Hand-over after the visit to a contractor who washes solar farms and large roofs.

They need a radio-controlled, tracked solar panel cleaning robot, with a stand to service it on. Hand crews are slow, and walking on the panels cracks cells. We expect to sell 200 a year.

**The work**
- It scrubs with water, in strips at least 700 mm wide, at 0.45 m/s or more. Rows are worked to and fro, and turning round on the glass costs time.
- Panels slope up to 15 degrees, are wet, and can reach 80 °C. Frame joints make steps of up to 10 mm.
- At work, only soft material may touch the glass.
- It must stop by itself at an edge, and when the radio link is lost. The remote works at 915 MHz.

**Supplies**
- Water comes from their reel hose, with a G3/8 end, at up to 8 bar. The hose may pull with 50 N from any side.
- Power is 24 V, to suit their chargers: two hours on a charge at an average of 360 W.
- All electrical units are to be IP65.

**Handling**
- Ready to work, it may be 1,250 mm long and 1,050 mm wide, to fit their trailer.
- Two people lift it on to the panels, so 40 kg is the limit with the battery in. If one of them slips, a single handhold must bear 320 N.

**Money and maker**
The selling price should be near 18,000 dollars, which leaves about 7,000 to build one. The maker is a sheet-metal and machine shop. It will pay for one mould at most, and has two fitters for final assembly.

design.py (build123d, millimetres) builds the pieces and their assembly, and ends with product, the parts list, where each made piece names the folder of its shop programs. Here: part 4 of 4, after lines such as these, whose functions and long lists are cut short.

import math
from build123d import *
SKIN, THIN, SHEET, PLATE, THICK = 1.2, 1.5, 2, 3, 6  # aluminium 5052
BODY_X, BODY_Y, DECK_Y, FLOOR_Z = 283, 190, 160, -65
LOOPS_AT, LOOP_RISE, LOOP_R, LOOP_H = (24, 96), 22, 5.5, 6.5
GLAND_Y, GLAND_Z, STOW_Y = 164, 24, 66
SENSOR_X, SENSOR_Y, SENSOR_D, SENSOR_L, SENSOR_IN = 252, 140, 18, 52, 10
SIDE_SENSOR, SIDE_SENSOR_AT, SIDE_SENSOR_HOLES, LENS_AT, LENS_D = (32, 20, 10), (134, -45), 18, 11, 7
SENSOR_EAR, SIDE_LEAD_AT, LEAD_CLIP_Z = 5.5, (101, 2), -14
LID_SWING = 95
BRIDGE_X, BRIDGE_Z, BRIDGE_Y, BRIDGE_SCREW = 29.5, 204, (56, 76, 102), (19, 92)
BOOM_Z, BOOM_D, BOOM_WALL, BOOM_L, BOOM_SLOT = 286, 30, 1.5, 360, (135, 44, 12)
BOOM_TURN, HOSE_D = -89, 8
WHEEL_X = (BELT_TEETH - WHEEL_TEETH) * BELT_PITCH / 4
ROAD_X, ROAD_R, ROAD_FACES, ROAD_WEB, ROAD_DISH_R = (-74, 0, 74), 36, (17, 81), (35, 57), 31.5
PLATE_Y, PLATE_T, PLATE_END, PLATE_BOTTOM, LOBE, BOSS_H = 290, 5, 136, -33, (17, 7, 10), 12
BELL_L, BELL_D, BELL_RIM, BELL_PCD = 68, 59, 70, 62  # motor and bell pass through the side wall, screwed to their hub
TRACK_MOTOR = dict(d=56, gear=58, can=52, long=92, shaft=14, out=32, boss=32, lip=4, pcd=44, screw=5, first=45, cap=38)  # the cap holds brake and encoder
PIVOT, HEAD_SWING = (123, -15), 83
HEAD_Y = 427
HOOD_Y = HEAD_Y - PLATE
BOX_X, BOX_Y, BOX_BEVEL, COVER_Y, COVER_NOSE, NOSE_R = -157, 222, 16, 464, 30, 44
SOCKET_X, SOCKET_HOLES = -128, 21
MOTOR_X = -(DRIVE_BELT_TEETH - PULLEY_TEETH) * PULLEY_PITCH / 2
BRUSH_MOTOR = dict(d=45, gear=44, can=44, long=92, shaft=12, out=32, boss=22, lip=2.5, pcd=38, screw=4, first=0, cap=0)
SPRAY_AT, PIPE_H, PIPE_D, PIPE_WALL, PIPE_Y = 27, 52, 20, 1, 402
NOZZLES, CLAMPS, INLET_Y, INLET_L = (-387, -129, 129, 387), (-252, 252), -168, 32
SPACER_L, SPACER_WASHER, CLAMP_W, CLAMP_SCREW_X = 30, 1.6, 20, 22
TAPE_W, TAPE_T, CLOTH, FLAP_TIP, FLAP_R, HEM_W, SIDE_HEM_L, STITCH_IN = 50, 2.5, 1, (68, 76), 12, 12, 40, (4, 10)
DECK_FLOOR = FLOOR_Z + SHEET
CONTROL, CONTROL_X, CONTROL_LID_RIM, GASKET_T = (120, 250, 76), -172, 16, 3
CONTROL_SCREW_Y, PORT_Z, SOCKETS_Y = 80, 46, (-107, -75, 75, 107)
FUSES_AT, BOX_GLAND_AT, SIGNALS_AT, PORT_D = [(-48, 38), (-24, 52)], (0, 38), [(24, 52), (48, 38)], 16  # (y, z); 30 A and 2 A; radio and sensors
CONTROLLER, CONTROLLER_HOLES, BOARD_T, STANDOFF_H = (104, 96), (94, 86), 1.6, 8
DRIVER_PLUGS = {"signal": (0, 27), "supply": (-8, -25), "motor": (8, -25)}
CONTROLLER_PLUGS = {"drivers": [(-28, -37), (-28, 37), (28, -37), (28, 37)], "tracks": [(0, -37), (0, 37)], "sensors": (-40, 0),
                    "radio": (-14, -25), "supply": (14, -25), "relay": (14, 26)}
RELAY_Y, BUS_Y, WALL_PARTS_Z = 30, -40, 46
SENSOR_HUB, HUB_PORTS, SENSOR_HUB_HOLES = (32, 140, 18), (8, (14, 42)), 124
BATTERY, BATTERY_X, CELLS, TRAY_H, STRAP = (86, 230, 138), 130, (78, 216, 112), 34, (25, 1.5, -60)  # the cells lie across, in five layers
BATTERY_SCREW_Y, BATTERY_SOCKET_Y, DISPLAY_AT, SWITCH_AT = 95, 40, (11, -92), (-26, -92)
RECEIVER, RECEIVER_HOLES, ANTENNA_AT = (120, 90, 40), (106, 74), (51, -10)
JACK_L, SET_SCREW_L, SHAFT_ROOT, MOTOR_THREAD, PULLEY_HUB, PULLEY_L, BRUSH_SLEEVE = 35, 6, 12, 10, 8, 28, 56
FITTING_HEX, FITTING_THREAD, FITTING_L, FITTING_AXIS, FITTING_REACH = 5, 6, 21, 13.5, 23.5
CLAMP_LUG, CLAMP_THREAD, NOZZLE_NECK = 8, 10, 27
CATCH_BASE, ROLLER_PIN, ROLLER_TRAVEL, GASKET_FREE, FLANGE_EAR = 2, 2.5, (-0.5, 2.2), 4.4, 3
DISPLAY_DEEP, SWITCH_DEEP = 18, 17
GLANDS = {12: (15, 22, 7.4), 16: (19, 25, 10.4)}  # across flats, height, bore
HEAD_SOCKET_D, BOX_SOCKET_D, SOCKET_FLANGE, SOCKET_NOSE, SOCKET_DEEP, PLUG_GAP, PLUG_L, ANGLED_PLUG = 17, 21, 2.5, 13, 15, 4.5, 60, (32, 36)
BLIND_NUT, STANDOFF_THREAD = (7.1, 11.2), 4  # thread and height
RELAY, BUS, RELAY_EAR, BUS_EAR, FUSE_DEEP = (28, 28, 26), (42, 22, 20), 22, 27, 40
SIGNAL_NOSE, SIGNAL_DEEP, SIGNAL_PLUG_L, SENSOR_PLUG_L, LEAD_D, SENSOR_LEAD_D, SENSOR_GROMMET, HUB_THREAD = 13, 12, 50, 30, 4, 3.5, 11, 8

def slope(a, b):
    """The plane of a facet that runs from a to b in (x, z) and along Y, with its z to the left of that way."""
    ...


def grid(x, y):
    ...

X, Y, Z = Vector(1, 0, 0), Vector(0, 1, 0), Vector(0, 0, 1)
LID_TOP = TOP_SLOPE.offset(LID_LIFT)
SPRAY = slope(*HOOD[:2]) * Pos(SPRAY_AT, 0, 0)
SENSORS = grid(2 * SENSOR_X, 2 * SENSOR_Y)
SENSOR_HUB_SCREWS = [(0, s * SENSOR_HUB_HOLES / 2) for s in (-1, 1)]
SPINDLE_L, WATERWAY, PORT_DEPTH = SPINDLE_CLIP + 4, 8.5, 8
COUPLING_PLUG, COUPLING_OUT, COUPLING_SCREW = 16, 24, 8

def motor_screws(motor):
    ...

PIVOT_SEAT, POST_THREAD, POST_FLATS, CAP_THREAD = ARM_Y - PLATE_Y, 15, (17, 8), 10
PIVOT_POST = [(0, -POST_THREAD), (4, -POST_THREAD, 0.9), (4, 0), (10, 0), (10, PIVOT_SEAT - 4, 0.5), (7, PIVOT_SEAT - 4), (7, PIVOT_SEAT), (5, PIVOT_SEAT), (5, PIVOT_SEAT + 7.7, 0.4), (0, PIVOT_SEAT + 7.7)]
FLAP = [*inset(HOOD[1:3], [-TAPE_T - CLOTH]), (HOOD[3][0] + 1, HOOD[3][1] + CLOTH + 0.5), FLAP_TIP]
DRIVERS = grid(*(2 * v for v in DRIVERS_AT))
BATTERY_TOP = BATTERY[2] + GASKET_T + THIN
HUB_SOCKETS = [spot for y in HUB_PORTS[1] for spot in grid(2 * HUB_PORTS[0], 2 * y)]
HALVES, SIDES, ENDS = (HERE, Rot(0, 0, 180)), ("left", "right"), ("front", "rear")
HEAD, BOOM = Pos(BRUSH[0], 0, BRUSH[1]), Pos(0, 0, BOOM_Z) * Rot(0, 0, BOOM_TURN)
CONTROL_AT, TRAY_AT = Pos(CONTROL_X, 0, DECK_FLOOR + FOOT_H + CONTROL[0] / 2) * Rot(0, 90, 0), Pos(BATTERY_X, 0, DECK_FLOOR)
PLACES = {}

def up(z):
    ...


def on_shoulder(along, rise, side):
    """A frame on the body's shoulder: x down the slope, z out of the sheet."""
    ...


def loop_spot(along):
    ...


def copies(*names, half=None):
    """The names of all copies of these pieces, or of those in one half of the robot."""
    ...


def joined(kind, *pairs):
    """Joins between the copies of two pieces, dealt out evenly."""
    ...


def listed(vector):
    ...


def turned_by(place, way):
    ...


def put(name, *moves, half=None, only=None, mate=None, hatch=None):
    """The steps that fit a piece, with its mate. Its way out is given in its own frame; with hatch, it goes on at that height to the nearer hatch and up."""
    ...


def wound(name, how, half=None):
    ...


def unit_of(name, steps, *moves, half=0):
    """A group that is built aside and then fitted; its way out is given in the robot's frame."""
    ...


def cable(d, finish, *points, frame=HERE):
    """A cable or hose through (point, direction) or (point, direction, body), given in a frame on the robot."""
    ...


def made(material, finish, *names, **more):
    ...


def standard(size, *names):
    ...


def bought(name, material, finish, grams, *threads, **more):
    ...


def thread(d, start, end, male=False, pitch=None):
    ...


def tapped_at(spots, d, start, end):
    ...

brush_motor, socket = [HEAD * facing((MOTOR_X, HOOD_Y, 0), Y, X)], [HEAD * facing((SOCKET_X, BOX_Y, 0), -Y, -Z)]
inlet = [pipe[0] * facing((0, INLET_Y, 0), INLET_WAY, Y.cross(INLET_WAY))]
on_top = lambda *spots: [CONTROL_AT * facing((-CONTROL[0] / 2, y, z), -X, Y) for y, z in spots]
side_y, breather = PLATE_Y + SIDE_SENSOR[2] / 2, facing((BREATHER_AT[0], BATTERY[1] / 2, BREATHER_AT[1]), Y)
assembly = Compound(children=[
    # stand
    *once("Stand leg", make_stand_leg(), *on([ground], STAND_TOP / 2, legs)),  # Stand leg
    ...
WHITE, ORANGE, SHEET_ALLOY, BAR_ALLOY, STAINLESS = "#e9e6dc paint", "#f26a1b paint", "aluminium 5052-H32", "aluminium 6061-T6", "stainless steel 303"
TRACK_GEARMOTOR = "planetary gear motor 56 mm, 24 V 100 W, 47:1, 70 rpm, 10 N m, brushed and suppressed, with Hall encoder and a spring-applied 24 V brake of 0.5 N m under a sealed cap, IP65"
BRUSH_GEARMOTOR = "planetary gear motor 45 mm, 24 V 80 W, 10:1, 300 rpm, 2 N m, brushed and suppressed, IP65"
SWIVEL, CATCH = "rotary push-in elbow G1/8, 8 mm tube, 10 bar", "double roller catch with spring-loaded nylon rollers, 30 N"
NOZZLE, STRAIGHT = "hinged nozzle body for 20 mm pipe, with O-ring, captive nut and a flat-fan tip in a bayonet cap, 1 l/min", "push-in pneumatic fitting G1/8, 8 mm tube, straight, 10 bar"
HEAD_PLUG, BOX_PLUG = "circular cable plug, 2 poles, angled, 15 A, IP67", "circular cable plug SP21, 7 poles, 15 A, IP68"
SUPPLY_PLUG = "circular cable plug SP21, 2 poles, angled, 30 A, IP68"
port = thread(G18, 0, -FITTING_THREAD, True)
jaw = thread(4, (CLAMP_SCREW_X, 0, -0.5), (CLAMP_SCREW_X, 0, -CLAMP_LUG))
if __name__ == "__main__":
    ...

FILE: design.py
    nose, coupling_nut = lambda d: thread(d, SOCKET_FLANGE, SOCKET_NOSE, True, 1), lambda d: thread(d, PLUG_GAP, SOCKET_NOSE, pitch=1)
    hub_holes = [thread(4, *[way * r + Z * (PULLEY_HUB / 2) for r in (6, 11.5)]) for way in (X, Y)]
    # Screws in made pieces, clinch nuts, pulleys and motors go in with medium thread lock; those that enter the battery's case, with thread sealant.
    pieces = {
        **made("mild steel S235", "#8c95a3 paint", "Stand leg", "Stand long rail", "Stand cross rail"),
        **made(SHEET_ALLOY, WHITE, "Floor", "Side wall", "Deck", "Coaming", "Coaming end", "Deck beam", "Handle doubler", "Inner bracket", "Battery tray", "Track guard", "Track plate", "Lifting eye", "Hose loop", "Lid lug", "Tension lug", "Wall rib",
               "Lid", "Lid pull", "Lid strike", "Bridge cover", "Tail plate", "Hood", "End plate", "Drive plate", "Arm drive side", "Arm plain side", "Socket bracket", "Cover lug",
               "Motor box", "Belt cover", "Cover nose", "Battery shell", "Battery lid"),
        **made(SHEET_ALLOY, ORANGE, "Handle bracket left", "Handle bracket right", "Backing plate"),
        **made(SHEET_ALLOY, "#4a4d52 paint", "Control box", "Control box end", "Control lid"), **made(SHEET_ALLOY, "aluminium", "Nut bar"),
        **made(BAR_ALLOY, WHITE, "Boom sleeve", "Boom tube", "Sensor boss"), **made(BAR_ALLOY, WHITE, "Pivot boss", threads=[thread(8, 0, BOSS_H)]),
        **made(BAR_ALLOY, ORANGE, "Handle grip", "Spray pipe", "Pipe plug", "Pipe inlet"),
        **made(BAR_ALLOY, "aluminium", "Spindle", "Hose coupling", "Motor bell", "Drive hub", "Tension block", "Idler spacer", "Road spacer", "Road bearing spacer", "Brush core", "Bearing housing", "Pipe spacer"),
        **made(BAR_ALLOY, "aluminium", "Hub spacer", folder="idler_spacer"),
        **made("aluminium 7075-T6", "aluminium", "Idler axle", "Road axle", "Drive stub", "Idle stub", "Stop post", "Coupling"),
        **made(STAINLESS, "stainless steel", "Drive shaft", "Pivot cap", "Stop cap"),
        **made(STAINLESS, "stainless steel", "Pivot post", threads=[thread(8, -PLATE_T, -POST_THREAD, True), thread(5, PIVOT_POST[-1][1], PIVOT_POST[-1][1] - CAP_THREAD)]),
        **made("acetal (POM)", "#eef1f6 plastic", "Drive wheel", "Idler wheel", "Road wheel"),
        **made("ASA", WHITE, "Upper lid pane", "Lower lid pane"),
        **made("rubber NR", "#a3705c rubber", "Track pad"),
        **made("fabric", "#cfc6a8 fabric", "Skirt", "Rear skirt", "Flap", "Flap hem", "Flap side hem"),
        **made("FR4", "green", "Driver board", "Controller board"),
        **standard("CLINCH M4", "Skirt nut", "Lid nut", "Bridge nut", "Cover nut", "Battery nut"),
        **standard("CLINCH M3", "Catch nut", "Socket nut"), **standard("CLINCH M5", "Tail nut", "Control box nut", "Hub nut"),
        **standard("ISO7380 M3x6", "Catch screw", "Socket screw", "Coupling screw with thread lock"), **standard("ISO7380 M4x6", "Skirt screw", "Battery screw"),
        **standard("ISO7380 M4x8", "Control lid screw", "Cover screw with thread lock"), **standard("ISO7380 M4x14", "Clamp screw"),
        **standard("ISO7380 M4x10", "Lid screw", "Brush motor screw", "Receiver screw", "Sensor hub screw"), **standard("ISO7380 M3x16", "Side sensor screw"),
        **standard("ISO7380 M5x8", "Control box screw"), **standard("ISO7380 M5x10", "Stop post screw"), **standard("ISO7380 M5x12", "Road axle screw", "Tail screw"),
        **standard("ISO7380 M6x16", "Handle screw"), **standard("ISO7380 M6x40", "Spacer screw"), **standard("ISO10642 M5x12", "Pivot screw", "Stop screw"),
        **standard("ISO4762 M3x5", "Board screw"), **standard("ISO4762 M4x8", "Bridge screw", "Core screw"), **standard("ISO4762 M5x14", "Spindle screw"),
        **standard("ISO4762 M5x12", "Track motor screw", "Hub screw"), **standard("ISO4762 M4x12", "Bell screw"), **standard("ISO4762 M6x12", "Housing screw with thread lock"), **standard("ISO4017 M8x25", "Idler screw"),
        **standard(f"ISO4017 M6x{JACK_L}", "Jack screw"), **standard(f"ISO4026 M4x{SET_SCREW_L}", "Set screw", "Coupling set screw"), **standard("ISO4032 M6", "Jack nut"), **standard("ISO7089 M4", "Lid washer"),
        **standard("ISO10511 M4", "Wall nut"), **standard("ISO7040 M8", "Wheel nut"),
        **standard("BEARING 6002", *[f"{name} bearing{part}" for name in ("Hub", "Idler", "Brush") for part in ("", " inner ring")]),
        **standard("BEARING 608", "Road bearing", "Road bearing inner ring"), **standard("BEARING 6000", "Pivot bearing", "Pivot bearing inner ring"),
        "Standoff": bought("self-clinching blind standoff M3 x 8, stainless", "stainless steel", "stainless steel", 0.7, thread(3, STANDOFF_H, STANDOFF_H - STANDOFF_THREAD)),
        "Control lid nut": bought("self-clinching blind nut M4, stainless", "stainless steel", "stainless steel", 1.8, thread(4, -0.9, BLIND_NUT[0])),
        "Breather": bought("self-adhesive vent patch, 12 across, membrane on a polyester carrier, IP67", "pet", "white plastic", 0.05),
        "Wall screw": bought("sealing screw M4 x 10, button head with O-ring, stainless", "stainless steel", "stainless steel", 1.4, thread(4, 0, -10, True)),
        "Spacer washer": bought("large or penny washer M6, 18 x 1.6, stainless steel", "stainless steel", "stainless steel", 2.8),
        "Tube plug": bought("tube end plug or cap, plug for tube 30 x 30 x 1-2.5", "polyethylene", "black plastic", 4.9),
        "Body gland": bought("nylon dome gland M12 x 1.5 for cable to 7 mm, IP68", "pa6", "light grey plastic", 4, thread(12, 0, -8, True, 1.5)),
        "Body gland nut": bought("locknut M12 x 1.5, nylon", "pa6", "light grey plastic", 1, thread(12, 0, 5, pitch=1.5)),
        "Box gland": bought("nylon dome gland M16 x 1.5 for one cable of 5 to 10 mm, IP68", "pa6", "black plastic", 7, thread(16, 0, -8, True, 1.5)),
        "Box gland nut": bought("locknut M16 x 1.5, nylon", "pa6", "black plastic", 1.5, thread(16, 0, 5, pitch=1.5)),
        **dict.fromkeys(("Cable clip", "Lead clip"), bought("self-adhesive cable clip for 7 mm, nylon", "pa66", "white plastic", 0.8)),
        "Lid seal": bought("self-adhesive closed-cell EPDM sponge strip 10 x 6, extra soft, 14 kPa", "foam", "black foam", 6),
        "Control gasket": bought("self-adhesive EPDM sponge strip 6 x 4.4", "foam", "black foam", 3),
        "Battery gasket": bought("self-adhesive EPDM sponge strip 6 x 4.4", "foam", "black foam", 2.5),
        "Roller catch": bought(CATCH, "stainless steel", "stainless steel", 9), "Catch roller": bought(CATCH, "pa66", "white plastic", 0.8),
        "Lid bush": bought("round spacer M4 x 4, bore 4.3, outside 7, stainless", "stainless steel", "stainless steel", 0.7),
        "Tee": bought("push-in swivel branch tee G1/8, 8 mm tube, 10 bar", "brass", "nickel", 26, port),
        "Swivel stud": bought(SWIVEL, "brass", "nickel", 9, port), "Swivel elbow": bought(SWIVEL, "brass", "nickel", 24),
        "Boom fitting": bought(STRAIGHT, "brass", "nickel", 17, port), "Inlet fitting": bought(STRAIGHT, "brass", "nickel", 17, port),
        "Boom bush": bought("PTFE-lined plain bush with flange, 20/23 x 16.5", "mild steel strip with sintered bronze and PTFE lining", "tin-plated steel", 15.8),
        "Boom circlip": bought("shaft circlip DIN 471 20 x 1.2, groove 19 x 1.3", "stainless spring steel", "stainless steel", 1.3, flexible=True),
        "Shaft circlip": bought("shaft circlip DIN 471 15 x 1, groove 14.3 x 1.1", "spring steel", "blackened spring steel", 0.7, flexible=True),
        "Track motor": bought(TRACK_GEARMOTOR, "steel", "steel", 1500, *tapped_at(motor_screws(TRACK_MOTOR), 5, 0, -MOTOR_THREAD)),
        "Track motor shaft": bought(TRACK_GEARMOTOR, "steel", "bright steel", 50),
        "Brush motor": bought(BRUSH_GEARMOTOR, "steel", "steel", 720, *tapped_at(motor_screws(BRUSH_MOTOR), 4, 0, -MOTOR_THREAD)),
        "Brush motor shaft": bought(BRUSH_GEARMOTOR, "steel", "bright steel", 38),
        "Motor key": bought("feather key 5 x 5 x 22, DIN 6885 form A", "steel C45", "bright steel", 4.1),
        "Shaft key": bought("feather key 5 x 5 x 22, DIN 6885 form A", "steel C45", "bright steel", 4.1),
        "Wheel key": bought("feather key 6 x 6 x 20, DIN 6885 form A, stainless", "stainless steel", "stainless steel", 5.3),
        "Shaft seal": bought("rotary shaft seal 20 x 35 x 7, type A, nbr", "rubber", "black rubber", 10),
        "Wheel washer": bought("large or penny washer M8, 40 x 2, stainless steel", "stainless steel", "stainless steel", 19),
        "Idler shim": bought("shim ring 15 x 21 x 1, stainless, DIN 988", "stainless steel", "stainless steel", 1.3),
        "Track belt": bought("timing belt T10, 80 wide, endless, 1300 long, 130 teeth, with K6 guide, polyurethane", "rubber", "#eef0ee rubber", 480, flexible=True),
        "Brush belt": bought("timing belt round-tooth 5 mm, 15 wide, endless, 350 long, 70 teeth", "rubber", "black rubber", 18, flexible=True),
        "Motor pulley": bought("timing pulley HTD 5M, 20 teeth, 15 mm belt, bore 12, without flanges", "aluminium 6061", "aluminium", 35, *hub_holes),
        "Brush pulley": bought("timing pulley HTD 5M, 20 teeth, 15 mm belt, bore 12", "aluminium 6061", "aluminium", 37, *hub_holes),
        "Buffer": bought("polyurethane buffer ring 15.6 x 26 x 10, 90 Shore A", "rubber", "#5c2320 rubber", 4),
        "Neck buffer": bought("polyurethane buffer ring 11.6 x 18 x 8, 90 Shore A", "rubber", "black rubber", 1.4),
        "Rivet": bought("blind rivet 4.8 x 10, dome, aluminium, grip 4 to 6", "aluminium AlMg3.5", "aluminium", 1.2, set=True),
        "Head socket": bought("circular panel socket, square flange, 2 poles, 15 A, IP67", "zinc", "nickel", 22, nose(HEAD_SOCKET_D)),
        "Head plug": bought(HEAD_PLUG, "zinc", "nickel", 38), "Head plug nut": bought(HEAD_PLUG, "zinc", "nickel", 14, coupling_nut(HEAD_SOCKET_D)),
        "Box socket": bought("circular panel socket SP21, 7 poles, 15 A, IP68", "pa66", "black plastic", 14, nose(BOX_SOCKET_D), thread(BOX_SOCKET_D, 0, -10, True, 1)),
        "Box socket nut": bought("panel nut M21 x 1, nylon", "pa66", "black plastic", 1.5, thread(BOX_SOCKET_D, 0, 5, pitch=1)),
        "Box plug": bought(BOX_PLUG, "pa66", "black plastic", 21), "Box plug nut": bought(BOX_PLUG, "pa66", "#2a62c9 plastic", 3, coupling_nut(BOX_SOCKET_D)),
        "Flap tape": bought("hook-and-loop tape 50 mm, self-adhesive hook side", "fabric", "black fabric", 30),
        "Roller brush": bought("roller brush 180 x 792, nylon tufts on a PP sleeve, bore 50", "pa6", "#c4d3f0 plastic", 740),
        "Nozzle body": bought(NOZZLE, "pp", "#25282d plastic", 28, jaw), "Nozzle cap": bought(NOZZLE, "pom", "#d5222d plastic", 12),
        "Pipe clamp": bought("hinged pipe clamp 20 mm with captive nut and a brass M6 insert in its foot", "pp", "#25282d plastic", 22, jaw, thread(6, SPACER_L - PIPE_H, SPACER_L - PIPE_H + CLAMP_THREAD)),
        "Relay": bought("power relay 24 V coil, 40 A, with fixing tab", "pbt", "black plastic", 38),
        "Fuse holder": bought("panel fuse holder 6.3 x 32 with screw cap, IP67, with a 30 A fuse, 32 V", "pa66", "black plastic", 14, thread(PORT_D, 0, -12, True, 1.5)),
        "Logic fuse holder": bought("panel fuse holder 6.3 x 32 with screw cap, IP67, with a 2 A fuse, 32 V", "pa66", "black plastic", 14, thread(PORT_D, 0, -12, True, 1.5)),
        "Signal socket": bought("circular panel connector M12, 12 poles, 1.5 A, IP67", "brass", "nickel", 14, thread(PORT_D, 0, -SIGNAL_DEEP, True, 1.5), thread(12, SOCKET_FLANGE, SIGNAL_NOSE, True, 1)),
        "Signal plug": bought("circular cable connector M12, 12 poles, 1.5 A, IP67", "tpu", "black plastic", 14, thread(12, PLUG_GAP, SIGNAL_NOSE, pitch=1)),
        "Serial socket": bought("circular panel connector M12, 8 poles, 2 A, IP67", "brass", "nickel", 14, thread(PORT_D, 0, -SIGNAL_DEEP, True, 1.5), thread(12, SOCKET_FLANGE, SIGNAL_NOSE, True, 1)),
        "Serial plug": bought("circular cable connector M12, 8 poles, 2 A, IP67", "tpu", "black plastic", 14, thread(12, PLUG_GAP, SIGNAL_NOSE, pitch=1)),
        "Port nut": bought("panel nut M16 x 1.5, 19 across flats, brass", "brass", "nickel", 3.5, thread(PORT_D, 0, 4, pitch=1.5)),
        "Terminal block": bought("distribution block, 2 poles, 6 ways, 48 V 60 A", "pa66", "grey plastic", 55),
        "Receiver": bought("industrial radio receiver 915 MHz, 24 V 2 W, serial output and stop contact, IP65", "abs", "#f26a1b plastic", 280,
                           *tapped_at(grid(*RECEIVER_HOLES), 4, 0, 10), thread(6.35, (ANTENNA_AT[0], -ANTENNA_AT[1], 0), (ANTENNA_AT[0], -ANTENNA_AT[1], 6), pitch=0.706)),
        "Antenna": bought("stub antenna 915 MHz, SMA", "tpe", "black plastic", 6, thread(6.35, 0, -5, True, 0.706)),
        "Gap sensor": bought("ultrasonic sensor M18, 20 to 300 mm, 24 V 0.7 W, NPN, IP67", "pbt", "black plastic", 35, thread(SENSOR_D, 0, SENSOR_L - 10, True)),
        "Sensor nut": bought("panel nut M18 x 1, nylon", "pa66", "black plastic", 1.2, thread(SENSOR_D, 0, 4)),
        "Side sensor": bought("ultrasonic sensor 20 x 32 x 10, 20 to 250 mm, 24 V 0.6 W, NPN, IP67", "pbt", "black plastic", 12),
        "Sensor grommet": bought("split sealing grommet for a 3.5 mm cable and an 11 mm hole", "rubber", "black rubber", 0.7),
        "Sensor hub": bought("passive sensor distribution box, 8 x M8, with a moulded 10-core trunk cable, IP67", "pbt", "black plastic", 75, *tapped_at(SENSOR_HUB_SCREWS, 4, 0, MOTOR_THREAD),
                             *[thread(8, (x, y, SENSOR_HUB[2]), (x, y, SENSOR_HUB[2] - HUB_THREAD), pitch=1) for x, y in HUB_SOCKETS]),
        "Sensor plug": bought("moulded cable connector M8, 3 poles, IP67", "tpu", "black plastic", 4, thread(8, 0, 1 - HUB_THREAD, True, 1)),
        "Cell block": bought("lithium-ion battery 7S7P of 21700 cells, 25.2 V 40.6 Ah, sealed, with 30 A protection board and thermistor", "pvc", "#2d6cc0 plastic", 3710),
        "Charge display": bought("battery charge display 48 x 29, 24 V, snap-in, with front seal, IP65", "abs", "black plastic", 20),
        "Main switch": bought("SWITCH rocker, with splash boot and panel seal, IP65", "pa66", "black plastic", 5),
        "Battery socket": bought("circular panel socket SP21, 2 poles, female contacts, 30 A, IP68", "pa66", "black plastic", 14, nose(BOX_SOCKET_D), thread(BOX_SOCKET_D, 0, -10, True, 1)),
        "Battery socket nut": bought("panel nut M21 x 1, nylon", "pa66", "black plastic", 1.5, thread(BOX_SOCKET_D, 0, 5, pitch=1)),
        "Supply plug": bought(SUPPLY_PLUG, "pa66", "black plastic", 28), "Supply plug nut": bought(SUPPLY_PLUG, "pa66", "#2a62c9 plastic", 3, coupling_nut(BOX_SOCKET_D)),
        "Battery strap": bought("hook-and-loop strap 25 mm", "fabric", "black fabric", 9),
    }

    def hinge(name, on_body, moves, place, **more):
        return {"name": name, "type": "hinge", "on": on_body, "moves": moves, "at": listed(place.position), "axis": turned_by(place, Z), **more}

    heads_down = {f"{end} head": HEAD_SWING for end in ENDS}
    # A raised head has no lock: on the level stand it leans 2 degrees past centre on its buffers. An open lid leans 34 degrees past centre on its lugs.
    bodies = {"frame": [], "boom": copies("Boom sleeve", "Boom bush", "Boom tube", "Hose coupling", "Coupling screw with thread lock", "Boom fitting", "Swivel elbow")}
    joints = [hinge("boom", "frame", "boom", PLACES["Boom sleeve"][0], after=heads_down)]
    couples, drives, stop_list, followers = [], [], [], []
    for k, (side, end) in enumerate(zip(SIDES, ENDS)):
        own = lambda *names: copies(*names, half=k)
        first = lambda name, n=0: PLACES[name][k * len(PLACES[name]) // 2 + n]
        track, head, brush, lid = f"{side} track", f"{end} head", f"{end} brush", f"{end} lid"
        bodies[track] = own("Track motor shaft", "Motor key", "Coupling", "Coupling set screw", "Hub bearing inner ring", "Hub spacer", "Drive shaft", "Shaft circlip", "Shaft key", "Wheel key", "Drive wheel") + [own("Wheel washer")[0], own("Wheel nut")[0]]
        bodies[f"{side} idler"] = own("Idler wheel", "Idler bearing")
        joints += [hinge(track, "frame", track, first("Drive wheel")), hinge(f"{side} idler", "frame", f"{side} idler", first("Idler wheel"))]
        couples.append({"follows": f"{side} idler", "drive": track, "between": own("Idler wheel", "Drive wheel"), "belt": own("Track belt")[0]})
        for n, wheel in enumerate(own("Road wheel")):
            name = f"{side} road wheel {n + 1}"
            bodies[name] = [wheel, *own("Road bearing")[2 * n:2 * n + 2]]
            joints.append(hinge(name, "frame", name, first("Road wheel", n)))
            couples.append({"follows": name, "drive": track, "between": [wheel, *own("Drive wheel")], "belt": own("Track belt")[0]})
        bodies[head] = own("Hood", "End plate", "Drive plate", "Arm drive side", "Arm plain side", "Backing plate", "Rivet", "Socket bracket", "Cover lug", "Cover nut", "Motor box", "Belt cover", "Cover nose",
                           "Cover screw with thread lock", "Head socket", "Socket nut", "Socket screw", "Head plug", "Head plug nut", "Flap tape", "Flap", "Flap hem", "Flap side hem", "Tail plate", "Tail nut", "Tail screw", "Pivot bearing",
                           "Brush bearing", "Bearing housing", "Housing screw with thread lock", "Brush motor", "Brush motor screw", "Brush belt", "Spray pipe", "Pipe plug", "Pipe inlet", "Inlet fitting",
                           "Nozzle body", "Nozzle cap", "Pipe clamp", "Clamp screw", "Pipe spacer", "Spacer washer", "Spacer screw")
        bodies[brush] = own("Brush core", "Roller brush", "Drive stub", "Idle stub", "Core screw", "Brush bearing inner ring", "Brush pulley") + own("Set screw")[2:]
        bodies[f"{brush} motor"] = own("Brush motor shaft", "Motor pulley") + own("Set screw")[:2]
        bodies[lid] = own("Lid", "Lid pull", "Lid strike", "Upper lid pane", "Lower lid pane", "Lid seal")
        joints += [hinge(head, "frame", head, first("Pivot post"), range=[0, HEAD_SWING]), hinge(brush, head, brush, first("Drive stub")),
                   hinge(f"{brush} motor", head, f"{brush} motor", first("Brush motor")), hinge(lid, "frame", lid, first("Lid bush"), range=[0, LID_SWING], holds_by=own("Lid strike", "Catch roller")[:2], after=heads_down)]
        for n, roller in enumerate(own("Catch roller")):
            name, place = f"{end} catch roller {n + 1}", first("Catch roller", n)
            bodies[name] = [roller]
            joints.append({"name": name, "type": "slide", "on": "frame", "moves": name, "at": listed(place.position), "axis": turned_by(place, X), "range": list(ROLLER_TRAVEL)})
            followers.append({"joint": name, "between": [roller, *own("Lid strike")], "toward": -1})
            stop_list += [{"joint": name, "at": travel, "between": [roller, *own("Roller catch")]} for travel in ROLLER_TRAVEL]
        couples.append({"follows": f"{brush} motor", "drive": brush, "between": own("Motor pulley", "Brush pulley"), "belt": own("Brush belt")[0]})
        stop_list += [{"joint": head, "at": 0, "between": [*own("Arm drive side"), own("Buffer")[0]]}, {"joint": head, "at": HEAD_SWING, "between": [own("Tail plate")[0], own("Neck buffer")[0]]},
                      {"joint": lid, "at": 0, "between": own("Lid seal", "Coaming")}, {"joint": lid, "at": LID_SWING, "between": [*own("Lid"), own("Lid lug")[0]]}]
        drives += [{"joint": track, "by": own("Track motor", "Track motor shaft"), "rated": 10, "peak": 22, "speed": 420, "brake": True},
                   {"joint": brush, "by": own("Brush motor", "Brush motor shaft"), "rated": 2, "peak": 4.4, "speed": 1800}]

    stand_welds = [("long", 1, "leg", 1), ("long", 1, "leg", 3), ("long", 2, "leg", 2), ("long", 2, "leg", 4), *[("long", n, "cross", m) for n in (3, 4) for m in (3, 4)],
                   *[("cross", n, "leg", m) for n in (1, 3) for m in (1, 2)], *[("cross", n, "leg", m) for n in (2, 4) for m in (3, 4)]]
    tubes = {"leg": "Stand leg", "long": "Stand long rail", "cross": "Stand cross rail"}
    joins = [
        *[[f"{tubes[a]}-{n}", f"{tubes[b]}-{m}", "weld"] for a, n, b, m in stand_welds],
        *joined("weld", ("Side wall", "Floor"), ("Deck", "Floor"), ("Deck", "Side wall"), ("Deck beam", "Deck"), ("Coaming", "Deck"), ("Coaming end", "Deck"), ("Coaming end", "Coaming"),
                ("Handle doubler", "Side wall"), ("Inner bracket", "Side wall"), ("Battery tray", "Floor"), ("Sensor boss", "Floor"), ("Track guard", "Side wall"),
                ("Track plate", "Track guard"), ("Pivot boss", "Track plate"), ("Lid lug", "Deck"), ("Tension lug", "Side wall"), ("Tension lug", "Floor"), ("Wall rib", "Side wall"), ("Wall rib", "Floor"),
                ("Handle bracket left", "Handle grip"), ("Handle bracket right", "Handle grip"), ("Lid pull", "Lid"), ("Lid strike", "Lid"), ("Boom tube", "Boom sleeve"),
                ("End plate", "Hood"), ("Drive plate", "Hood"), ("Arm drive side", "Hood"), ("Arm plain side", "Hood"), ("Socket bracket", "Hood"), ("Cover lug", "Drive plate"),
                ("Motor box", "Belt cover"), ("Cover nose", "Belt cover"), ("Pipe plug", "Spray pipe"), ("Pipe inlet", "Spray pipe"), ("Control box end", "Control box")),
        [*copies("Battery shell"), "weld"],
        *[[eye, f"Side wall-{n}", "weld"] for eye, n in zip(copies("Lifting eye"), (1, 2, 2, 1))],
        *[[loop, f"Side wall-{n}", "weld"] for loop, n in zip(copies("Hose loop"), (2, 2, 1, 1))],
        *joined("press", ("Tube plug", "Stand leg"), ("Skirt nut", "Floor"), ("Lid nut", "Lid lug"), ("Bridge nut", "Deck"), ("Catch nut", "Deck"), ("Socket nut", "Socket bracket"),
                ("Boom bush", "Boom sleeve"), ("Hub nut", "Side wall"), ("Hub bearing", "Drive hub"), ("Shaft seal", "Drive hub"), ("Idler bearing", "Idler wheel"),
                ("Road bearing", "Road wheel"), ("Pivot bearing", "Tail plate"), ("Buffer", "Stop post"), ("Neck buffer", "Stop post"), ("Brush bearing", "Bearing housing"),
                ("Control box nut", "Control box end"), ("Standoff", "Control box"), ("Control lid nut", "Control box"), ("Battery nut", "Battery shell")),
        *[[race, shaft, "press"] for race, shaft in zip(copies("Hub bearing inner ring")[1::2], copies("Drive shaft"))],
        *[[nut, f"Arm {('drive', 'plain')[n // 4 % 2]} side-{n // 8 + 1}", "press"] for n, nut in enumerate(copies("Tail nut"))],
        *[[nut, seat, "press"] for k in (0, 1) for nut, seat in zip(copies("Cover nut", half=k), copies("Socket bracket", "Socket bracket", "Cover lug", half=k))],
        *[[race, stub, "press"] for k in (0, 1) for race, stub in zip(copies("Brush bearing inner ring", half=k), copies("Drive stub", "Idle stub", half=k))],
        *joined("glue", ("Cable clip", "Floor"), ("Lead clip", "Track plate"), ("Lid seal", "Lid"), ("Track pad", "Track belt"), ("Drive stub", "Brush core"), ("Idle stub", "Brush core"), ("Breather", "Battery shell"),
                ("Flap tape", "Hood"), ("Control gasket", "Control lid"), ("Battery gasket", "Battery lid"), ("Cell block", "Battery shell")),
        *joined("glue", ("Upper lid pane", "Lid"), ("Lower lid pane", "Lid")),  # after coating, with elastic polyurethane sealant in the lid's colour, struck flush; it takes up the panes' growth, 0.4 at each end
        *joined("sew", ("Flap", "Flap tape"), ("Flap hem", "Flap"), ("Flap side hem", "Flap")),  # the tape's loop side is sewn to the flap, and hooks on to its other side
        *joined("clamp", ("Nozzle body", "Spray pipe"), ("Pipe clamp", "Spray pipe")),
        *joined("snap", ("Charge display", "Battery lid"), ("Main switch", "Battery lid")),
        *joined("stake", ("Rivet", "Backing plate")),  # blind rivets, set by their mandrels
        *joined("tie", ("Battery strap", "Battery tray")),  # led through the tray's slots and closed on itself by hook and loop
        *[["Floor-1", f"Stand long rail-{n}", "rests"] for n in (1, 2)],
    ]

    # Both wheels of a track are laid into its endless belt, guide in groove, and the three slide on together while the idler's axle is set slack.
    # A brush belt slips over its flangeless motor pulley.
    def body_steps():
        walls = [unit_of(f"{side} wall", [{"put": copies("Side wall", half=k)}, *put("Hub nut", Z * 20, half=k), *put("Handle doubler", Z * 60, half=k),
                                          *put("Tension lug", Y * 60, half=k), *put("Wall rib", Y * 60, half=k)], Y * 100, half=k) for k, side in enumerate(SIDES)]
        return [{"put": ["Floor-1"]}, *put("Skirt nut", Z * 20), *put("Sensor boss", Z * 150), *put("Battery tray", Z * 150), *walls[0], *put("Inner bracket", Y * -100), *walls[1],
                *unit_of("deck", [{"put": ["Deck-1"]}, *put("Bridge nut", Z * 150), *put("Catch nut", Z * 150), *put("Deck beam", Z * -150), *put("Coaming", Z * 60), *put("Coaming end", X * 60)], Z * 250),
                *put("Lid lug", Y * 60), *put("Lid nut", Z * 20), *put("Hose loop", Y * 60), *put("Lifting eye", Y * 60), *put("Track guard", Y * 100), *put("Track plate", Z * -50), *put("Pivot boss", Z * 5, Y * -80)]

    def road_steps(k):
        """The road wheels go in while the body is empty, so that a long driver reaches their inner screws."""
        steps, out = [], Z * 120
        for n in range(len(ROAD_X)):
            one = slice(n, n + 1)
            bearing = lambda m: put("Road bearing", out, half=k, only=slice(2 * n + m, 2 * n + m + 1), mate="Road bearing inner ring")
            wheel = [{"put": copies("Road wheel", half=k)[one]}, *bearing(0), *put("Road axle", -out, half=k, only=one), *put("Road bearing spacer", out, half=k, only=one), *bearing(1), *put("Road spacer", out, half=k, only=one)]
            steps += unit_of(f"{SIDES[k]} road wheel {n + 1}", wheel, Z * -100, half=k) + put("Road axle screw", Z * 20, half=k, only=one, hatch=50)
        return steps + put("Road axle screw", Z * 60, half=k, only=slice(3, 6))

    def track_steps(k):
        """Motor, bell, coupling and hub are joined on the bench, and go in through the side wall as one."""
        side, out = SIDES[k], Z * 120
        hub = [{"put": copies("Drive hub", half=k)}, *put("Hub bearing", out, half=k, only=slice(1, 2), mate="Hub bearing inner ring"), *put("Shaft seal", -out, half=k), *put("Hub spacer", -out, half=k),
               *put("Hub bearing", -out, half=k, only=slice(1), mate="Hub bearing inner ring"), *put("Drive shaft", out, half=k), *put("Shaft circlip", -out, half=k), *put("Shaft key", X * 50, half=k), *put("Wheel key", X * 50, half=k)]
        drive_unit = [{"put": copies("Track motor", "Track motor shaft", half=k)}, *put("Motor key", X * 40, half=k), *put("Motor bell", out, half=k), *put("Track motor screw", out, half=k), *put("Coupling", out, half=k),
                      *unit_of(f"{side} hub", hub, Y * 160, half=k), *put("Bell screw", out, half=k), *put("Coupling set screw", Z * 40, half=k)]
        idler_wheel = [{"put": copies("Idler wheel", half=k)}, *put("Idler bearing", out, half=k, only=slice(1), mate="Idler bearing inner ring"), *put("Idler spacer", out, half=k),
                       *put("Idler bearing", out, half=k, only=slice(1, 2), mate="Idler bearing inner ring")]
        track = [{"put": copies("Drive wheel", half=k)}, *unit_of(f"{side} idler", idler_wheel, Y * 120, half=k), *wound("Track belt", "wound", k), *put("Track pad", Y * 40, half=k)]
        return [*unit_of(f"{side} drive", drive_unit, Y * 370, half=k), *put("Hub screw", out, half=k), *unit_of(f"{side} track", track, Y * 120, half=k),
                *put("Idler shim", out, half=k), *put("Wheel washer", out, half=k), *put("Wheel nut", out, half=k)]

    def catch_steps(k):
        return [{**step, "put": copies("Roller catch", "Catch roller", half=k)} for step in put("Roller catch", Z * 60, half=k)]

    def lid_steps(k):
        aside, fitted = unit_of(f"{ENDS[k]} lid", [{"put": copies("Lid", half=k)}, *put("Lid pull", Z * 60, half=k), *put("Lid strike", Y * -60, half=k),
                                                   *put("Upper lid pane", Z * -60, half=k), *put("Lower lid pane", Z * -60, half=k), *put("Lid seal", LID_TOP.z_dir * -80, half=k)], LID_TOP.z_dir * 150, half=k)
        rollers = zip(copies("Catch roller", half=k), PLACES["Catch roller"][2 * k:])
        return [aside, fitted | {"aside": {roller: turned_by(place, X * 2) for roller, place in rollers}}]

    def head_steps(k):
        end, out = ENDS[k], Z * 60
        own = lambda *names: copies(*names, half=k)
        brush = [{"put": own("Brush core")}, *put("Drive stub", out, half=k), *put("Idle stub", out, half=k), *put("Roller brush", Z * 900, half=k), *put("Core screw", Z * 100, half=k),
                 *put("Brush bearing", out, half=k, mate="Brush bearing inner ring"), *put("Bearing housing", -out, half=k)]
        bar = [{"put": own("Spray pipe")}, *put("Pipe plug", out, half=k), *put("Pipe inlet", out, half=k), *put("Inlet fitting", out, half=k)]
        for y in sorted(NOZZLES + CLAMPS, key=abs):
            way = Y * math.copysign(500 - abs(y) + 250, y - INLET_Y)
            name, mate, row = ("Nozzle body", "Nozzle cap", NOZZLES) if y in NOZZLES else ("Pipe clamp", None, CLAMPS)
            bar += put(name, way, half=k, only=slice(row.index(y), row.index(y) + 1), mate=mate)
        bar += put("Clamp screw", out, half=k)
        bracket_steps = [{"put": own("Socket bracket")}, *put("Cover nut", Z * 10, half=k, only=slice(2)), *put("Socket nut", Z * 40, half=k)]
        steps = [{"put": own("Hood")}, *put("End plate", out, half=k), *put("Drive plate", -out, half=k), *put("Arm drive side", Z * -60, half=k), *put("Arm plain side", Z * -60, half=k),
                 *unit_of(f"{end} socket bracket", bracket_steps, X * -100, half=k), *put("Cover lug", Y * 40, half=k), *put("Cover nut", Z * 10, half=k, only=slice(2, 4)), *put("Tail nut", Z * 20, half=k),
                 *put("Backing plate", Z * -10, X * 150, half=k), *put("Rivet", out, half=k), *put("Pipe spacer", out, half=k), *unit_of(f"{end} spray bar", bar, Plane(SPRAY).z_dir * 100, half=k),
                 *put("Spacer washer", Z * 250, half=k), *put("Spacer screw", Z * 250, half=k), *unit_of(f"{end} brush", brush, X * 150, half=k), *put("Housing screw with thread lock", out, half=k),
                 *put("Brush motor", Z * -40, X * -100, half=k, mate="Brush motor shaft"), *put("Brush motor screw", out, half=k), *put("Motor pulley", out, half=k), *put("Brush pulley", out, half=k), *put("Set screw", Z * 12, half=k),
                 *wound("Brush belt", "wound", k), *put("Head socket", out, half=k), *put("Socket screw", out, half=k),
                 *unit_of(f"{end} cover", [{"put": own("Motor box")}, *put("Belt cover", Y * 60, half=k), *put("Cover nose", X * 40, half=k)], Y * 300, half=k), *put("Cover screw with thread lock", Z * 20, half=k), *put("Flap tape", out, half=k),
                 *unit_of(f"{end} flap", [{"put": own("Flap")}, *put("Flap hem", Z * -20, half=k), *put("Flap side hem", Z * -20, half=k)], Z * 80, half=k)]
        tails = [step for n in (0, 1) for step in unit_of(f"{end} tail {n + 1}", [{"put": [own("Tail plate")[n]]}, *put("Pivot bearing", out, half=k, only=slice(n, n + 1), mate="Pivot bearing inner ring")], Y * (60, -60)[n], half=k)]
        return [*unit_of(f"{end} head", steps, Z * 450, half=k), *put("Pivot post", out, half=k), *tails, *put("Tail screw", out, half=k), *put("Pivot cap", out, half=k), *put("Pivot screw", out, half=k),
                *put("Head plug", out, half=k, mate="Head plug nut")]

    control = [{"put": ["Control box-1"]}, *put("Standoff", Z * -20), *put("Control lid nut", Z * 20),
               *[step for n, s in enumerate((1, -1)) for step in unit_of(f"control box end {n + 1}", [{"put": [f"Control box end-{n + 1}"]}, *put("Control box nut", Z * 20, half=n)], Y * (40 * s))],
               *[step for n, s in enumerate((1, -1, -1, 1)) for step in put("Driver board", Z * 30, X * (10 * s), Z * 100, only=slice(n, n + 1))], *put("Controller board", Z * 100), *put("Board screw", Z * 100),
               *put("Box gland", Z * 40), *put("Box gland nut", Z * 25), *put("Fuse holder", Z * 60), *put("Logic fuse holder", Z * 60), *put("Signal socket", Z * 40), *put("Serial socket", Z * 40), *put("Port nut", Z * 45),
               *put("Box socket", Z * 40), *put("Box socket nut", Z * 50), *put("Relay", Z * 20), *put("Terminal block", Z * 20), *put("Wall screw", Z * 30), *put("Wall nut", Z * 30),
               *unit_of("control lid", [{"put": ["Control lid-1"]}, *put("Control gasket", Z * -40)], X * 40), *put("Control lid screw", Z * 20)]
    battery_lid = [{"put": ["Battery lid-1"]}, *put("Charge display", Z * 40), *put("Main switch", Z * 40), *put("Battery socket", Z * 40), *put("Battery socket nut", Z * 50), *put("Battery gasket", Z * -40)]
    battery_steps = [{"put": ["Battery shell-1"]}, *put("Battery shell", X * 30, only=slice(1, 2)), *put("Battery nut", Z * 10), *put("Breather", Z * 20), *put("Cell block", Z * 160), *unit_of("battery lid", battery_lid, Z * 40), *put("Battery screw", Z * 20)]
    bridge = [{"put": ["Bridge cover-1"]}, *put("Spindle", Z * 40), *put("Tee", Z * 40), *put("Nut bar", Z * 40), *put("Spindle screw", Z * 120)]
    boom = [{"put": ["Boom sleeve-1"]}, *put("Boom tube", X * 60), *put("Boom bush", Z * -40),
            *unit_of("hose coupling", [{"put": ["Hose coupling-1"]}, *put("Boom fitting", Z * 40)], turned_by(BOOM, X * 80)), *put("Coupling screw with thread lock", Z * 30)]
    robot = [
        *body_steps(), *put("Body gland", Z * 20, hatch=GLAND_Z), *put("Body gland nut", Z * 30), *put("Cable clip", Z * 30),
        *put("Lead clip", Z * 2, X * -80), *put("Sensor grommet", Z * 10, X * 80), *road_steps(0), *road_steps(1),
        *put("Idler axle", Z * 120), *put("Tension block", Z * 30, hatch=50), *put("Idler screw", Z * 30, hatch=50), *put("Jack nut", Z * 20, Y * 30, hatch=50), *put("Jack screw", Z * 40, hatch=50),
        *put("Sensor hub", Z * 50, X * BATTERY_X, Z * 300), *put("Sensor hub screw", Z * 30), *put("Gap sensor", Z * -70), *put("Sensor nut", Z * 50, hatch=50),
        *put("Sensor plug", Z * 40, hatch=10), *put("Receiver", Z * 25, X * -150, Z * -250), *put("Receiver screw", Z * 20, hatch=120), *put("Antenna", Z * 10, X * 60, Z * 150),
        *track_steps(0), *track_steps(1), *put("Side sensor", Y * -40), *put("Side sensor screw", Z * 40),
        *unit_of("control box", control, Z * 300), *put("Control box screw", Z * 30), *put("Box plug", Z * 100, mate="Box plug nut"), *put("Signal plug", Z * 100), *put("Serial plug", Z * 100),
        *unit_of("battery", battery_steps, Z * 300), *wound("Battery strap", "threaded"), *put("Supply plug", Z * 200, mate="Supply plug nut"),
        *put("Skirt", Z * 30), *put("Rear skirt", Z * 30), *put("Skirt screw", Z * 30),
        *[step for k, side in enumerate(SIDES) for step in unit_of(f"{side} handle", [{"put": copies("Handle grip", half=k)}, *put("Handle bracket left", X * -40, half=k), *put("Handle bracket right", X * 40, half=k)], Y * 150, half=k)],
        *put("Handle screw", Z * 120), *catch_steps(0), *catch_steps(1), *put("Catch screw", Z * 60),
        *unit_of("bridge", bridge, Z * 60), *put("Bridge screw", Z * 120),
        *lid_steps(0), *lid_steps(1),
        *put("Lid bush", Z * 150), *put("Lid washer", Z * 150), *put("Lid screw", Z * 150),
        *unit_of("boom", boom, Z * 100), *put("Boom circlip", Z * 30), *put("Swivel stud", Z * 30, mate="Swivel elbow"),
        *put("Stop post", Z * 40), *put("Stop post screw", Z * 40), *put("Buffer", Z * 40), *put("Neck buffer", Z * 40), *put("Stop cap", Z * 40), *put("Stop screw", Z * 40),
        *head_steps(0), *head_steps(1),
    ]
    order = [
        {"put": ["Stand leg-1"]}, *put("Stand long rail", X * -60, only=slice(1)), *put("Stand leg", Z * 500, only=slice(2, 3)), *put("Stand cross rail", Z * 60),
        *put("Stand leg", Z * 500, only=slice(1, 4, 2)), *put("Stand long rail", X * -450, only=slice(1, 4)), *put("Tube plug", Z * 30), *unit_of("robot", robot, Z * 100),
    ]

    # Supply: the battery gives 25.2 V (21 to 29.4), 1,023 Wh and 30 A at most; its rocker switch works the protection board. It is charged through its sealed socket, outside the robot.
    # One round cable of 2 x 4 mm2 runs from that socket's plug through the control box's only gland. All other cables end in sealed plugs on top of the box, beside the two fuses.
    # Drive rail, 24 V, 30 A: plus goes through the 30 A fuse and the 40 A relay to the terminal block, and from there in 2 x 2.5 mm2 to each of the four driver boards.
    # The controller keeps the four motors to 30 A in all, and each peak to 2 s. It reads the rail to find a welded contact.
    # Before it closes the relay, it charges the rail's 1.9 mF through a transistor and 47 ohm, and gives up after 0.5 s if the rail stays low; a PTC fuse of 0.14 A backs that transistor.
    # Each driver clamps the rail with a suppressor diode, and the controller brakes by shorting the motors while the battery is full.
    # Logic rail, 5 V, 0.5 A: from the converter on the controller board, which is fed through the 2 A fuse, ahead of the relay.
    # Track motors, 5.5 A rated and 12 A peak each: one driver board each, by a cable of 2 x 1.5 mm2 + 5 x 0.25 mm2; three thin cores serve the Hall encoder and two the brake.
    # Brakes, 24 V, 0.25 A each: the controller's brake output, fed through the 2 A fuse and the stop contact. They have no path to the drive rail, and can be set while the brushes run.
    # Brush motors, 4.5 A rated and 10 A peak each: one driver board each, by a cable of 2 x 1.5 mm2 through the end wall's gland to the socket on the head.
    # Gap and side sensors, 24 V, 30 mA each: eight inputs of the controller, through the sensor hub and its trunk cable. Radio receiver, 24 V, 80 mA: the controller's serial input.
    # The receiver's plug has 8 poles and the sensor hub's 12, and on the controller each kind of lead has its own number of poles, so that none can be swapped.
    # The antenna works through the lids' plastic panes, which are three quarters of a wavelength wide at 915 MHz.
    # Stop: the receiver's stop contact feeds the relay's coil and the brakes, so the remote's stop button or a lost link cuts the drive rail and lets the brakes fall in, whatever the motors generate.
    RED, BLACK, GREY, CLEAR_HOSE = "red rubber", "black rubber", "#8e8c86 rubber", "clear"
    wall_x, board_z, lid_z = -CONTROL[0] / 2, STANDOFF_H + BOARD_T + 2, DECK_FLOOR + THIN + BATTERY_TOP
    terminal = lambda part, y, z=0: (CONTROL[0] / 2 - THIN - part[2], y, WALL_PARTS_Z + z)
    on_controller = lambda spot: ((*spot, board_z), -Z)
    on_driver = lambda n, plug: (*[middle + offset * -math.copysign(1, DRIVERS[n][1]) for middle, offset in zip(DRIVERS[n], DRIVER_PLUGS[plug])], board_z)
    in_box = lambda d, finish, *points: cable(d, finish, *points, frame=CONTROL_AT)
    behind = lambda spot, deep, y=0, z=0: (wall_x + deep, spot[0] + y, spot[1] + z)
    down_into = lambda spot, high: (tuple((on_top(spot)[0] * up(high)).position), -Z)
    into_plug = lambda n: down_into((SOCKETS_Y[n], PORT_Z), PLUG_L)
    past_box = lambda s: [((60, s * 158, 26), -X), ((-75, s * 158, 32), (-1, 0, 0.3)), ((-114, s * 156, 100), Z), ((-122, s * 132, 150), Y * -s)]
    cells_z, motor_end = DECK_FLOOR + 2 * THIN + CELLS[2], BODY_Y - BELL_L - sum(TRACK_MOTOR[size] for size in ("gear", "long", "cap"))
    cables = [
        cable(HOSE_D, CLEAR_HOSE, ((BOOM_L - COUPLING_PLUG - FITTING_L + 8, 0, 0), -X, "boom"), ((BOOM_SLOT[0] + 60, 0, -3), -X, "boom"), ((BOOM_SLOT[0], 0, BOOM_D / 2 - 1), (-1, 0, 0.6), "boom"),
              ((60, 0, BRIDGE_Z + SPINDLE_L + FITTING_AXIS - BOOM_Z), -X, "boom"), ((FITTING_REACH - 8, 0, BRIDGE_Z + SPINDLE_L + FITTING_AXIS - BOOM_Z), -X, "boom"), frame=BOOM),
        cable(7, BLACK, ((WHEEL_X, motor_end, 0), -Y), ((WHEEL_X - 50, -152, 10), (-1, -0.2, 0.2)), *past_box(-1), into_plug(0)),
        cable(7, BLACK, ((-WHEEL_X, -motor_end, 0), Y), ((-205, 104, 45), Z), ((-180, 96, 118), (0.7, -0.25, 1)), ((-148, 84, 150), (1, -0.4, 0)), into_plug(2)),
        cable(10, BLACK, ((BATTERY_X - ANGLED_PLUG[1], BATTERY_SOCKET_Y, lid_z + ANGLED_PLUG[0]), -X), ((-25, 22, 122), (-1, -0.6, 0)), ((-96, 0, 130), -X),
              down_into(BOX_GLAND_AT, GLANDS[PORT_D][1]), down_into(BOX_GLAND_AT, -12)),
        cable(5, BLACK, ((-20, RECEIVER[1] / 2, 62), Y), ((-22, 104, 90), Z), ((-62, 70, 134), (-1, -1, 0.3)), ((-102, 34, 140), (-1, -0.6, 0)), down_into(SIGNALS_AT[0], SIGNAL_PLUG_L)),
        cable(6, GREY, ((0, SENSOR_HUB[1] / 2, DECK_FLOOR + SENSOR_HUB[2] / 2), Y), ((0, 112, -10), Z), ((-10, 124, 90), Z), ((-62, 98, 140), (-1, -0.8, 0.2)), ((-112, 56, 146), (-1, -0.4, 0)), down_into(SIGNALS_AT[1], SIGNAL_PLUG_L)),
        cable(3, BLACK, ((BATTERY_X + DISPLAY_AT[0], DISPLAY_AT[1], lid_z - DISPLAY_DEEP), -Z), ((BATTERY_X + DISPLAY_AT[0], DISPLAY_AT[1], cells_z), -Z)),
        *[cable(1.6, BLACK, ((BATTERY_X + SWITCH_AT[0], SWITCH_AT[1] + y, lid_z - SWITCH_DEEP), -Z), ((BATTERY_X + SWITCH_AT[0], SWITCH_AT[1] + y, cells_z), -Z)) for y in (-3.5, 3.5)],
        in_box(LEAD_D, RED, (behind(BOX_GLAND_AT, 12, -2.2), X), (behind(FUSES_AT[0], 30, 22), -Y), (behind(FUSES_AT[0], 30, 6), -Y)),
        in_box(LEAD_D, BLACK, (behind(BOX_GLAND_AT, 12, 2.2), X), ((0, -8, 34), (1, -0.5, 0)), (terminal(BUS, BUS_Y + 15, -5), X)),
        in_box(3, RED, (behind(FUSES_AT[0], 30, 4, 4.5), (0, 1, 0.8)), (behind(FUSES_AT[1], 30, -5.5, -2.5), (0, 1, 0.4))),
        in_box(LEAD_D, RED, (behind(FUSES_AT[0], FUSE_DEEP), X), ((6, -10, 42), Y), (terminal(RELAY, RELAY_Y - 7), X)),
        in_box(LEAD_D, RED, (terminal(RELAY, RELAY_Y + 7), -X), ((14, 5, 58), -Y), (terminal(BUS, BUS_Y + 15, 5), X)),
        in_box(2, RED, (behind(FUSES_AT[1], FUSE_DEEP), X), on_controller(CONTROLLER_PLUGS["supply"])),
        in_box(2, BLACK, (terminal(BUS, BUS_Y + 9, -5), -X), on_controller(CONTROLLER_PLUGS["supply"])),
        in_box(3, BLACK, (terminal(RELAY, RELAY_Y, -8), -X), on_controller(CONTROLLER_PLUGS["relay"])),
        *[in_box(4, GREY, (behind(spot, SIGNAL_DEEP), X), on_controller(CONTROLLER_PLUGS[plug])) for spot, plug in zip(SIGNALS_AT, ("radio", "sensors"))],
        *[in_box(3, GREY, (behind((SOCKETS_Y[n], PORT_Z), SOCKET_DEEP, z=3), X), on_controller(spot)) for n, spot in zip((0, 2), CONTROLLER_PLUGS["tracks"])],
    ]
    for s, colour in ((-1, RED), (1, BLACK)):
        x = BATTERY_X + 3 * s
        cables += [cable(LEAD_D, colour, ((x, BATTERY_SOCKET_Y, lid_z - SOCKET_DEEP), -Z), ((x, BATTERY_SOCKET_Y, cells_z), -Z))]
    for n, socket_n in enumerate((0, 2, 1, 3)):
        plug = on_driver(n, "supply")
        cables += [in_box(5, BLACK, (terminal(BUS, BUS_Y + 3 - 6 * n), -X), ((plug[0] - 12 if n > 1 else plug[0] + 26, (BUS_Y + plug[1]) / 2 - 7, WALL_PARTS_Z + 6), Y * math.copysign(1, plug[1])), (plug, -Z)),
                   in_box(4, BLACK, (on_driver(n, "motor"), Z), (behind((SOCKETS_Y[socket_n], PORT_Z), SOCKET_DEEP), -X)),
                   in_box(3, GREY, (on_driver(n, "signal"), Z), (tuple((Vector(on_driver(n, "signal")) + Vector(*CONTROLLER_PLUGS["drivers"][n], board_z)) / 2 + Z * 14), Y * -math.copysign(1, plug[1])),
                          on_controller(CONTROLLER_PLUGS["drivers"][n]))]
    for (x, y), side_spot, floor_spot in zip(SENSORS, HUB_SOCKETS, HUB_SOCKETS[4:]):
        u, v, plug_top = math.copysign(1, x), math.copysign(1, y), DECK_FLOOR + SENSOR_HUB[2] + SENSOR_PLUG_L
        lead_x, lead_z, clip_y = u * SIDE_LEAD_AT[0], SIDE_LEAD_AT[1], v * (PLATE_Y - PLATE_T - 5)
        cables += [cable(SENSOR_LEAD_D, GREY, ((x, y, FLOOR_Z + SENSOR_IN + SENSOR_L), Z), ((u * 218, v * 138, 48), X * -u), ((u * 95, v * 142, 40), X * -u), ((u * 34, v * 80, 22), (-0.5 * u, -v, -0.2)), ((*floor_spot, plug_top), -Z)),
                   cable(SENSOR_LEAD_D, GREY, ((u * (SIDE_SENSOR_AT[0] - SIDE_SENSOR[0] / 2), v * side_y, SIDE_SENSOR_AT[1]), X * -u), ((lead_x, clip_y, LEAD_CLIP_Z - 12), Z), ((lead_x, clip_y, LEAD_CLIP_Z + 6), Z),
                         ((lead_x, clip_y - v * 14, lead_z + 4), Y * -v), ((lead_x, v * (BODY_Y + 12), lead_z), Y * -v), ((lead_x, v * (BODY_Y - 8), lead_z), Y * -v), ((u * 66, v * 125, 4), (-0.5 * u, -v, 0)),
                         ((u * 28, v * 30, 10), (-u, -v, 0)), ((*side_spot, plug_top), -Z))]
    # Each hose makes a loop beyond its last guide, which unrolls as the head goes down.
    for k, (half, end) in enumerate(zip(HALVES, ENDS)):
        head, s = f"{end} head", 1 - 2 * k
        loops = [tuple((loop_spot(along) * Pos(0, LOOP_H, PLATE / 2)).position) for along in LOOPS_AT]
        down_slope, mouth = on_shoulder(0, 0, -1).x_dir, (inlet[0] * up(INLET_L + FITTING_L - 8)).position
        outlet = (socket[0] * Pos(ANGLED_PLUG[1], 0, ANGLED_PLUG[0])).position
        way_in = (past_box(1), [((-180, -122, 100), (0.3, 0.5, 1)), ((-146, -90, 150), (1, 0.8, 0))])[k]
        outside = [(tuple(outlet), -Z, head), ((75, 181, 226), (1, -0.15, -0.9), head),
                   ((BODY_X + 17, GLAND_Y, GLAND_Z), -X), ((BODY_X - SHEET - GLANDS[12][1], GLAND_Y, GLAND_Z), -X), ((WHEEL_X, 154, 40), (-1, -0.3, 0))]
        outside = [((s * p[0][0], s * p[0][1], p[0][2]), turned_by(half, p[1]), *p[2:]) for p in outside]
        cables += [
            cable(HOSE_D, CLEAR_HOSE, ((0, 8 - FITTING_REACH, BRIDGE_Z - SHEET - FITTING_AXIS), -Y), ((0, -66, 192), -Y), ((2, -130, 187), (0.1, -1, -0.05)), ((18, -172, 180), (0.7, -0.6, -0.45)),
                  (loops[0], down_slope), (loops[1], down_slope), ((208, -182, 136), X), ((240, -176, 166), Z), ((72, -168, 240), (-0.7, 0, 1), head),
                  (tuple(mouth - Z * 40), Z, head), (tuple(mouth), Z, head), frame=half),
            cable(6.5, GREY, *outside, *way_in, into_plug((3, 1)[k])),
            cable(5, BLACK, ((SOCKET_X, BOX_Y + SOCKET_DEEP, 0), Y, head), ((MOTOR_X, HOOD_Y - BRUSH_MOTOR["gear"] - BRUSH_MOTOR["long"], 0), Y, head), frame=half * HEAD),
        ]
        # The flap's stitches: two rows along its hem, one along each edge of its tape, and one up each side.
        stitches, edge_y = lambda *points: cable(0.6, "#8d8468 fabric", *[(*p, head) for p in points], frame=half * HEAD), HEAD_Y - STITCH_IN[0]
        facets = [slope(a, b).offset(0.2) for a, b in zip(FLAP, FLAP[1:])]
        runs = [math.dist(a, b) for a, b in zip(FLAP, FLAP[1:])]
        rows = [(0, (runs[0] + side * (TAPE_W - STITCH_IN[0])) / 2) for side in (-1, 1)] + [(2, runs[2] - x) for x in STITCH_IN]
        cables += [stitches(*[(facets[n].from_local_coords((x, y)), Y) for y in (-edge_y, edge_y)]) for n, x in rows]
        cables += [stitches(*[(facet.from_local_coords((x, y)), facet.x_dir) for facet, run in zip(facets, runs) for x in (STITCH_IN[0], run - STITCH_IN[0])]) for y in (-edge_y, edge_y)]

    product = {
        "name": "tracked solar panel cleaning robot on its service stand", "yearly": 200,
        "pieces": pieces, "bodies": bodies, "joins": joins, "joints": joints, "stops": stop_list, "couples": couples, "followers": followers, "drives": drives, "cables": cables, "order": order,
        "show": [{"move": heads_down, "seconds": 1.5},
                 {"move": {"left track": 360, "right track": -360, "front brush": 1440, "rear brush": 1440, "boom": 60}, "seconds": 2, "steady": True},
                 {"move": {"left track": 630, "right track": -90, "front brush": 2520, "rear brush": 2520, "boom": -60}, "seconds": 1.5, "steady": True},
                 {"move": {"boom": 0}, "seconds": 0.5}, {"move": {f"{end} head": 0 for end in ENDS}, "seconds": 1.5}],
        "spec": {"grams": 34200 + 6400,
                 "ip": 65,  # of all motors and sensors, the radio, the control box, and the battery's case and plug
                 "volts": 24, "watts": 360, "run_hours": 2, "mates": [["Hose coupling-1", "G3/8"]],
                 "loads": [{"on": "Handle grip-1", "newtons": 320, "way": [0, 0, 1]}, {"on": "Hose coupling-1", "newtons": 50, "way": [0, 0, -1]}, {"in": "Spray pipe-1", "bar": 8}],
                 "flows": [{"of": "water", "bar": 8, "in": listed((PLACES["Hose coupling"][0] * up(COUPLING_OUT - 2)).position), "out": listed((PLACES["Nozzle cap"][n] * up(2 - PIPE_H)).position)} for n in (0, 7)]},
    }
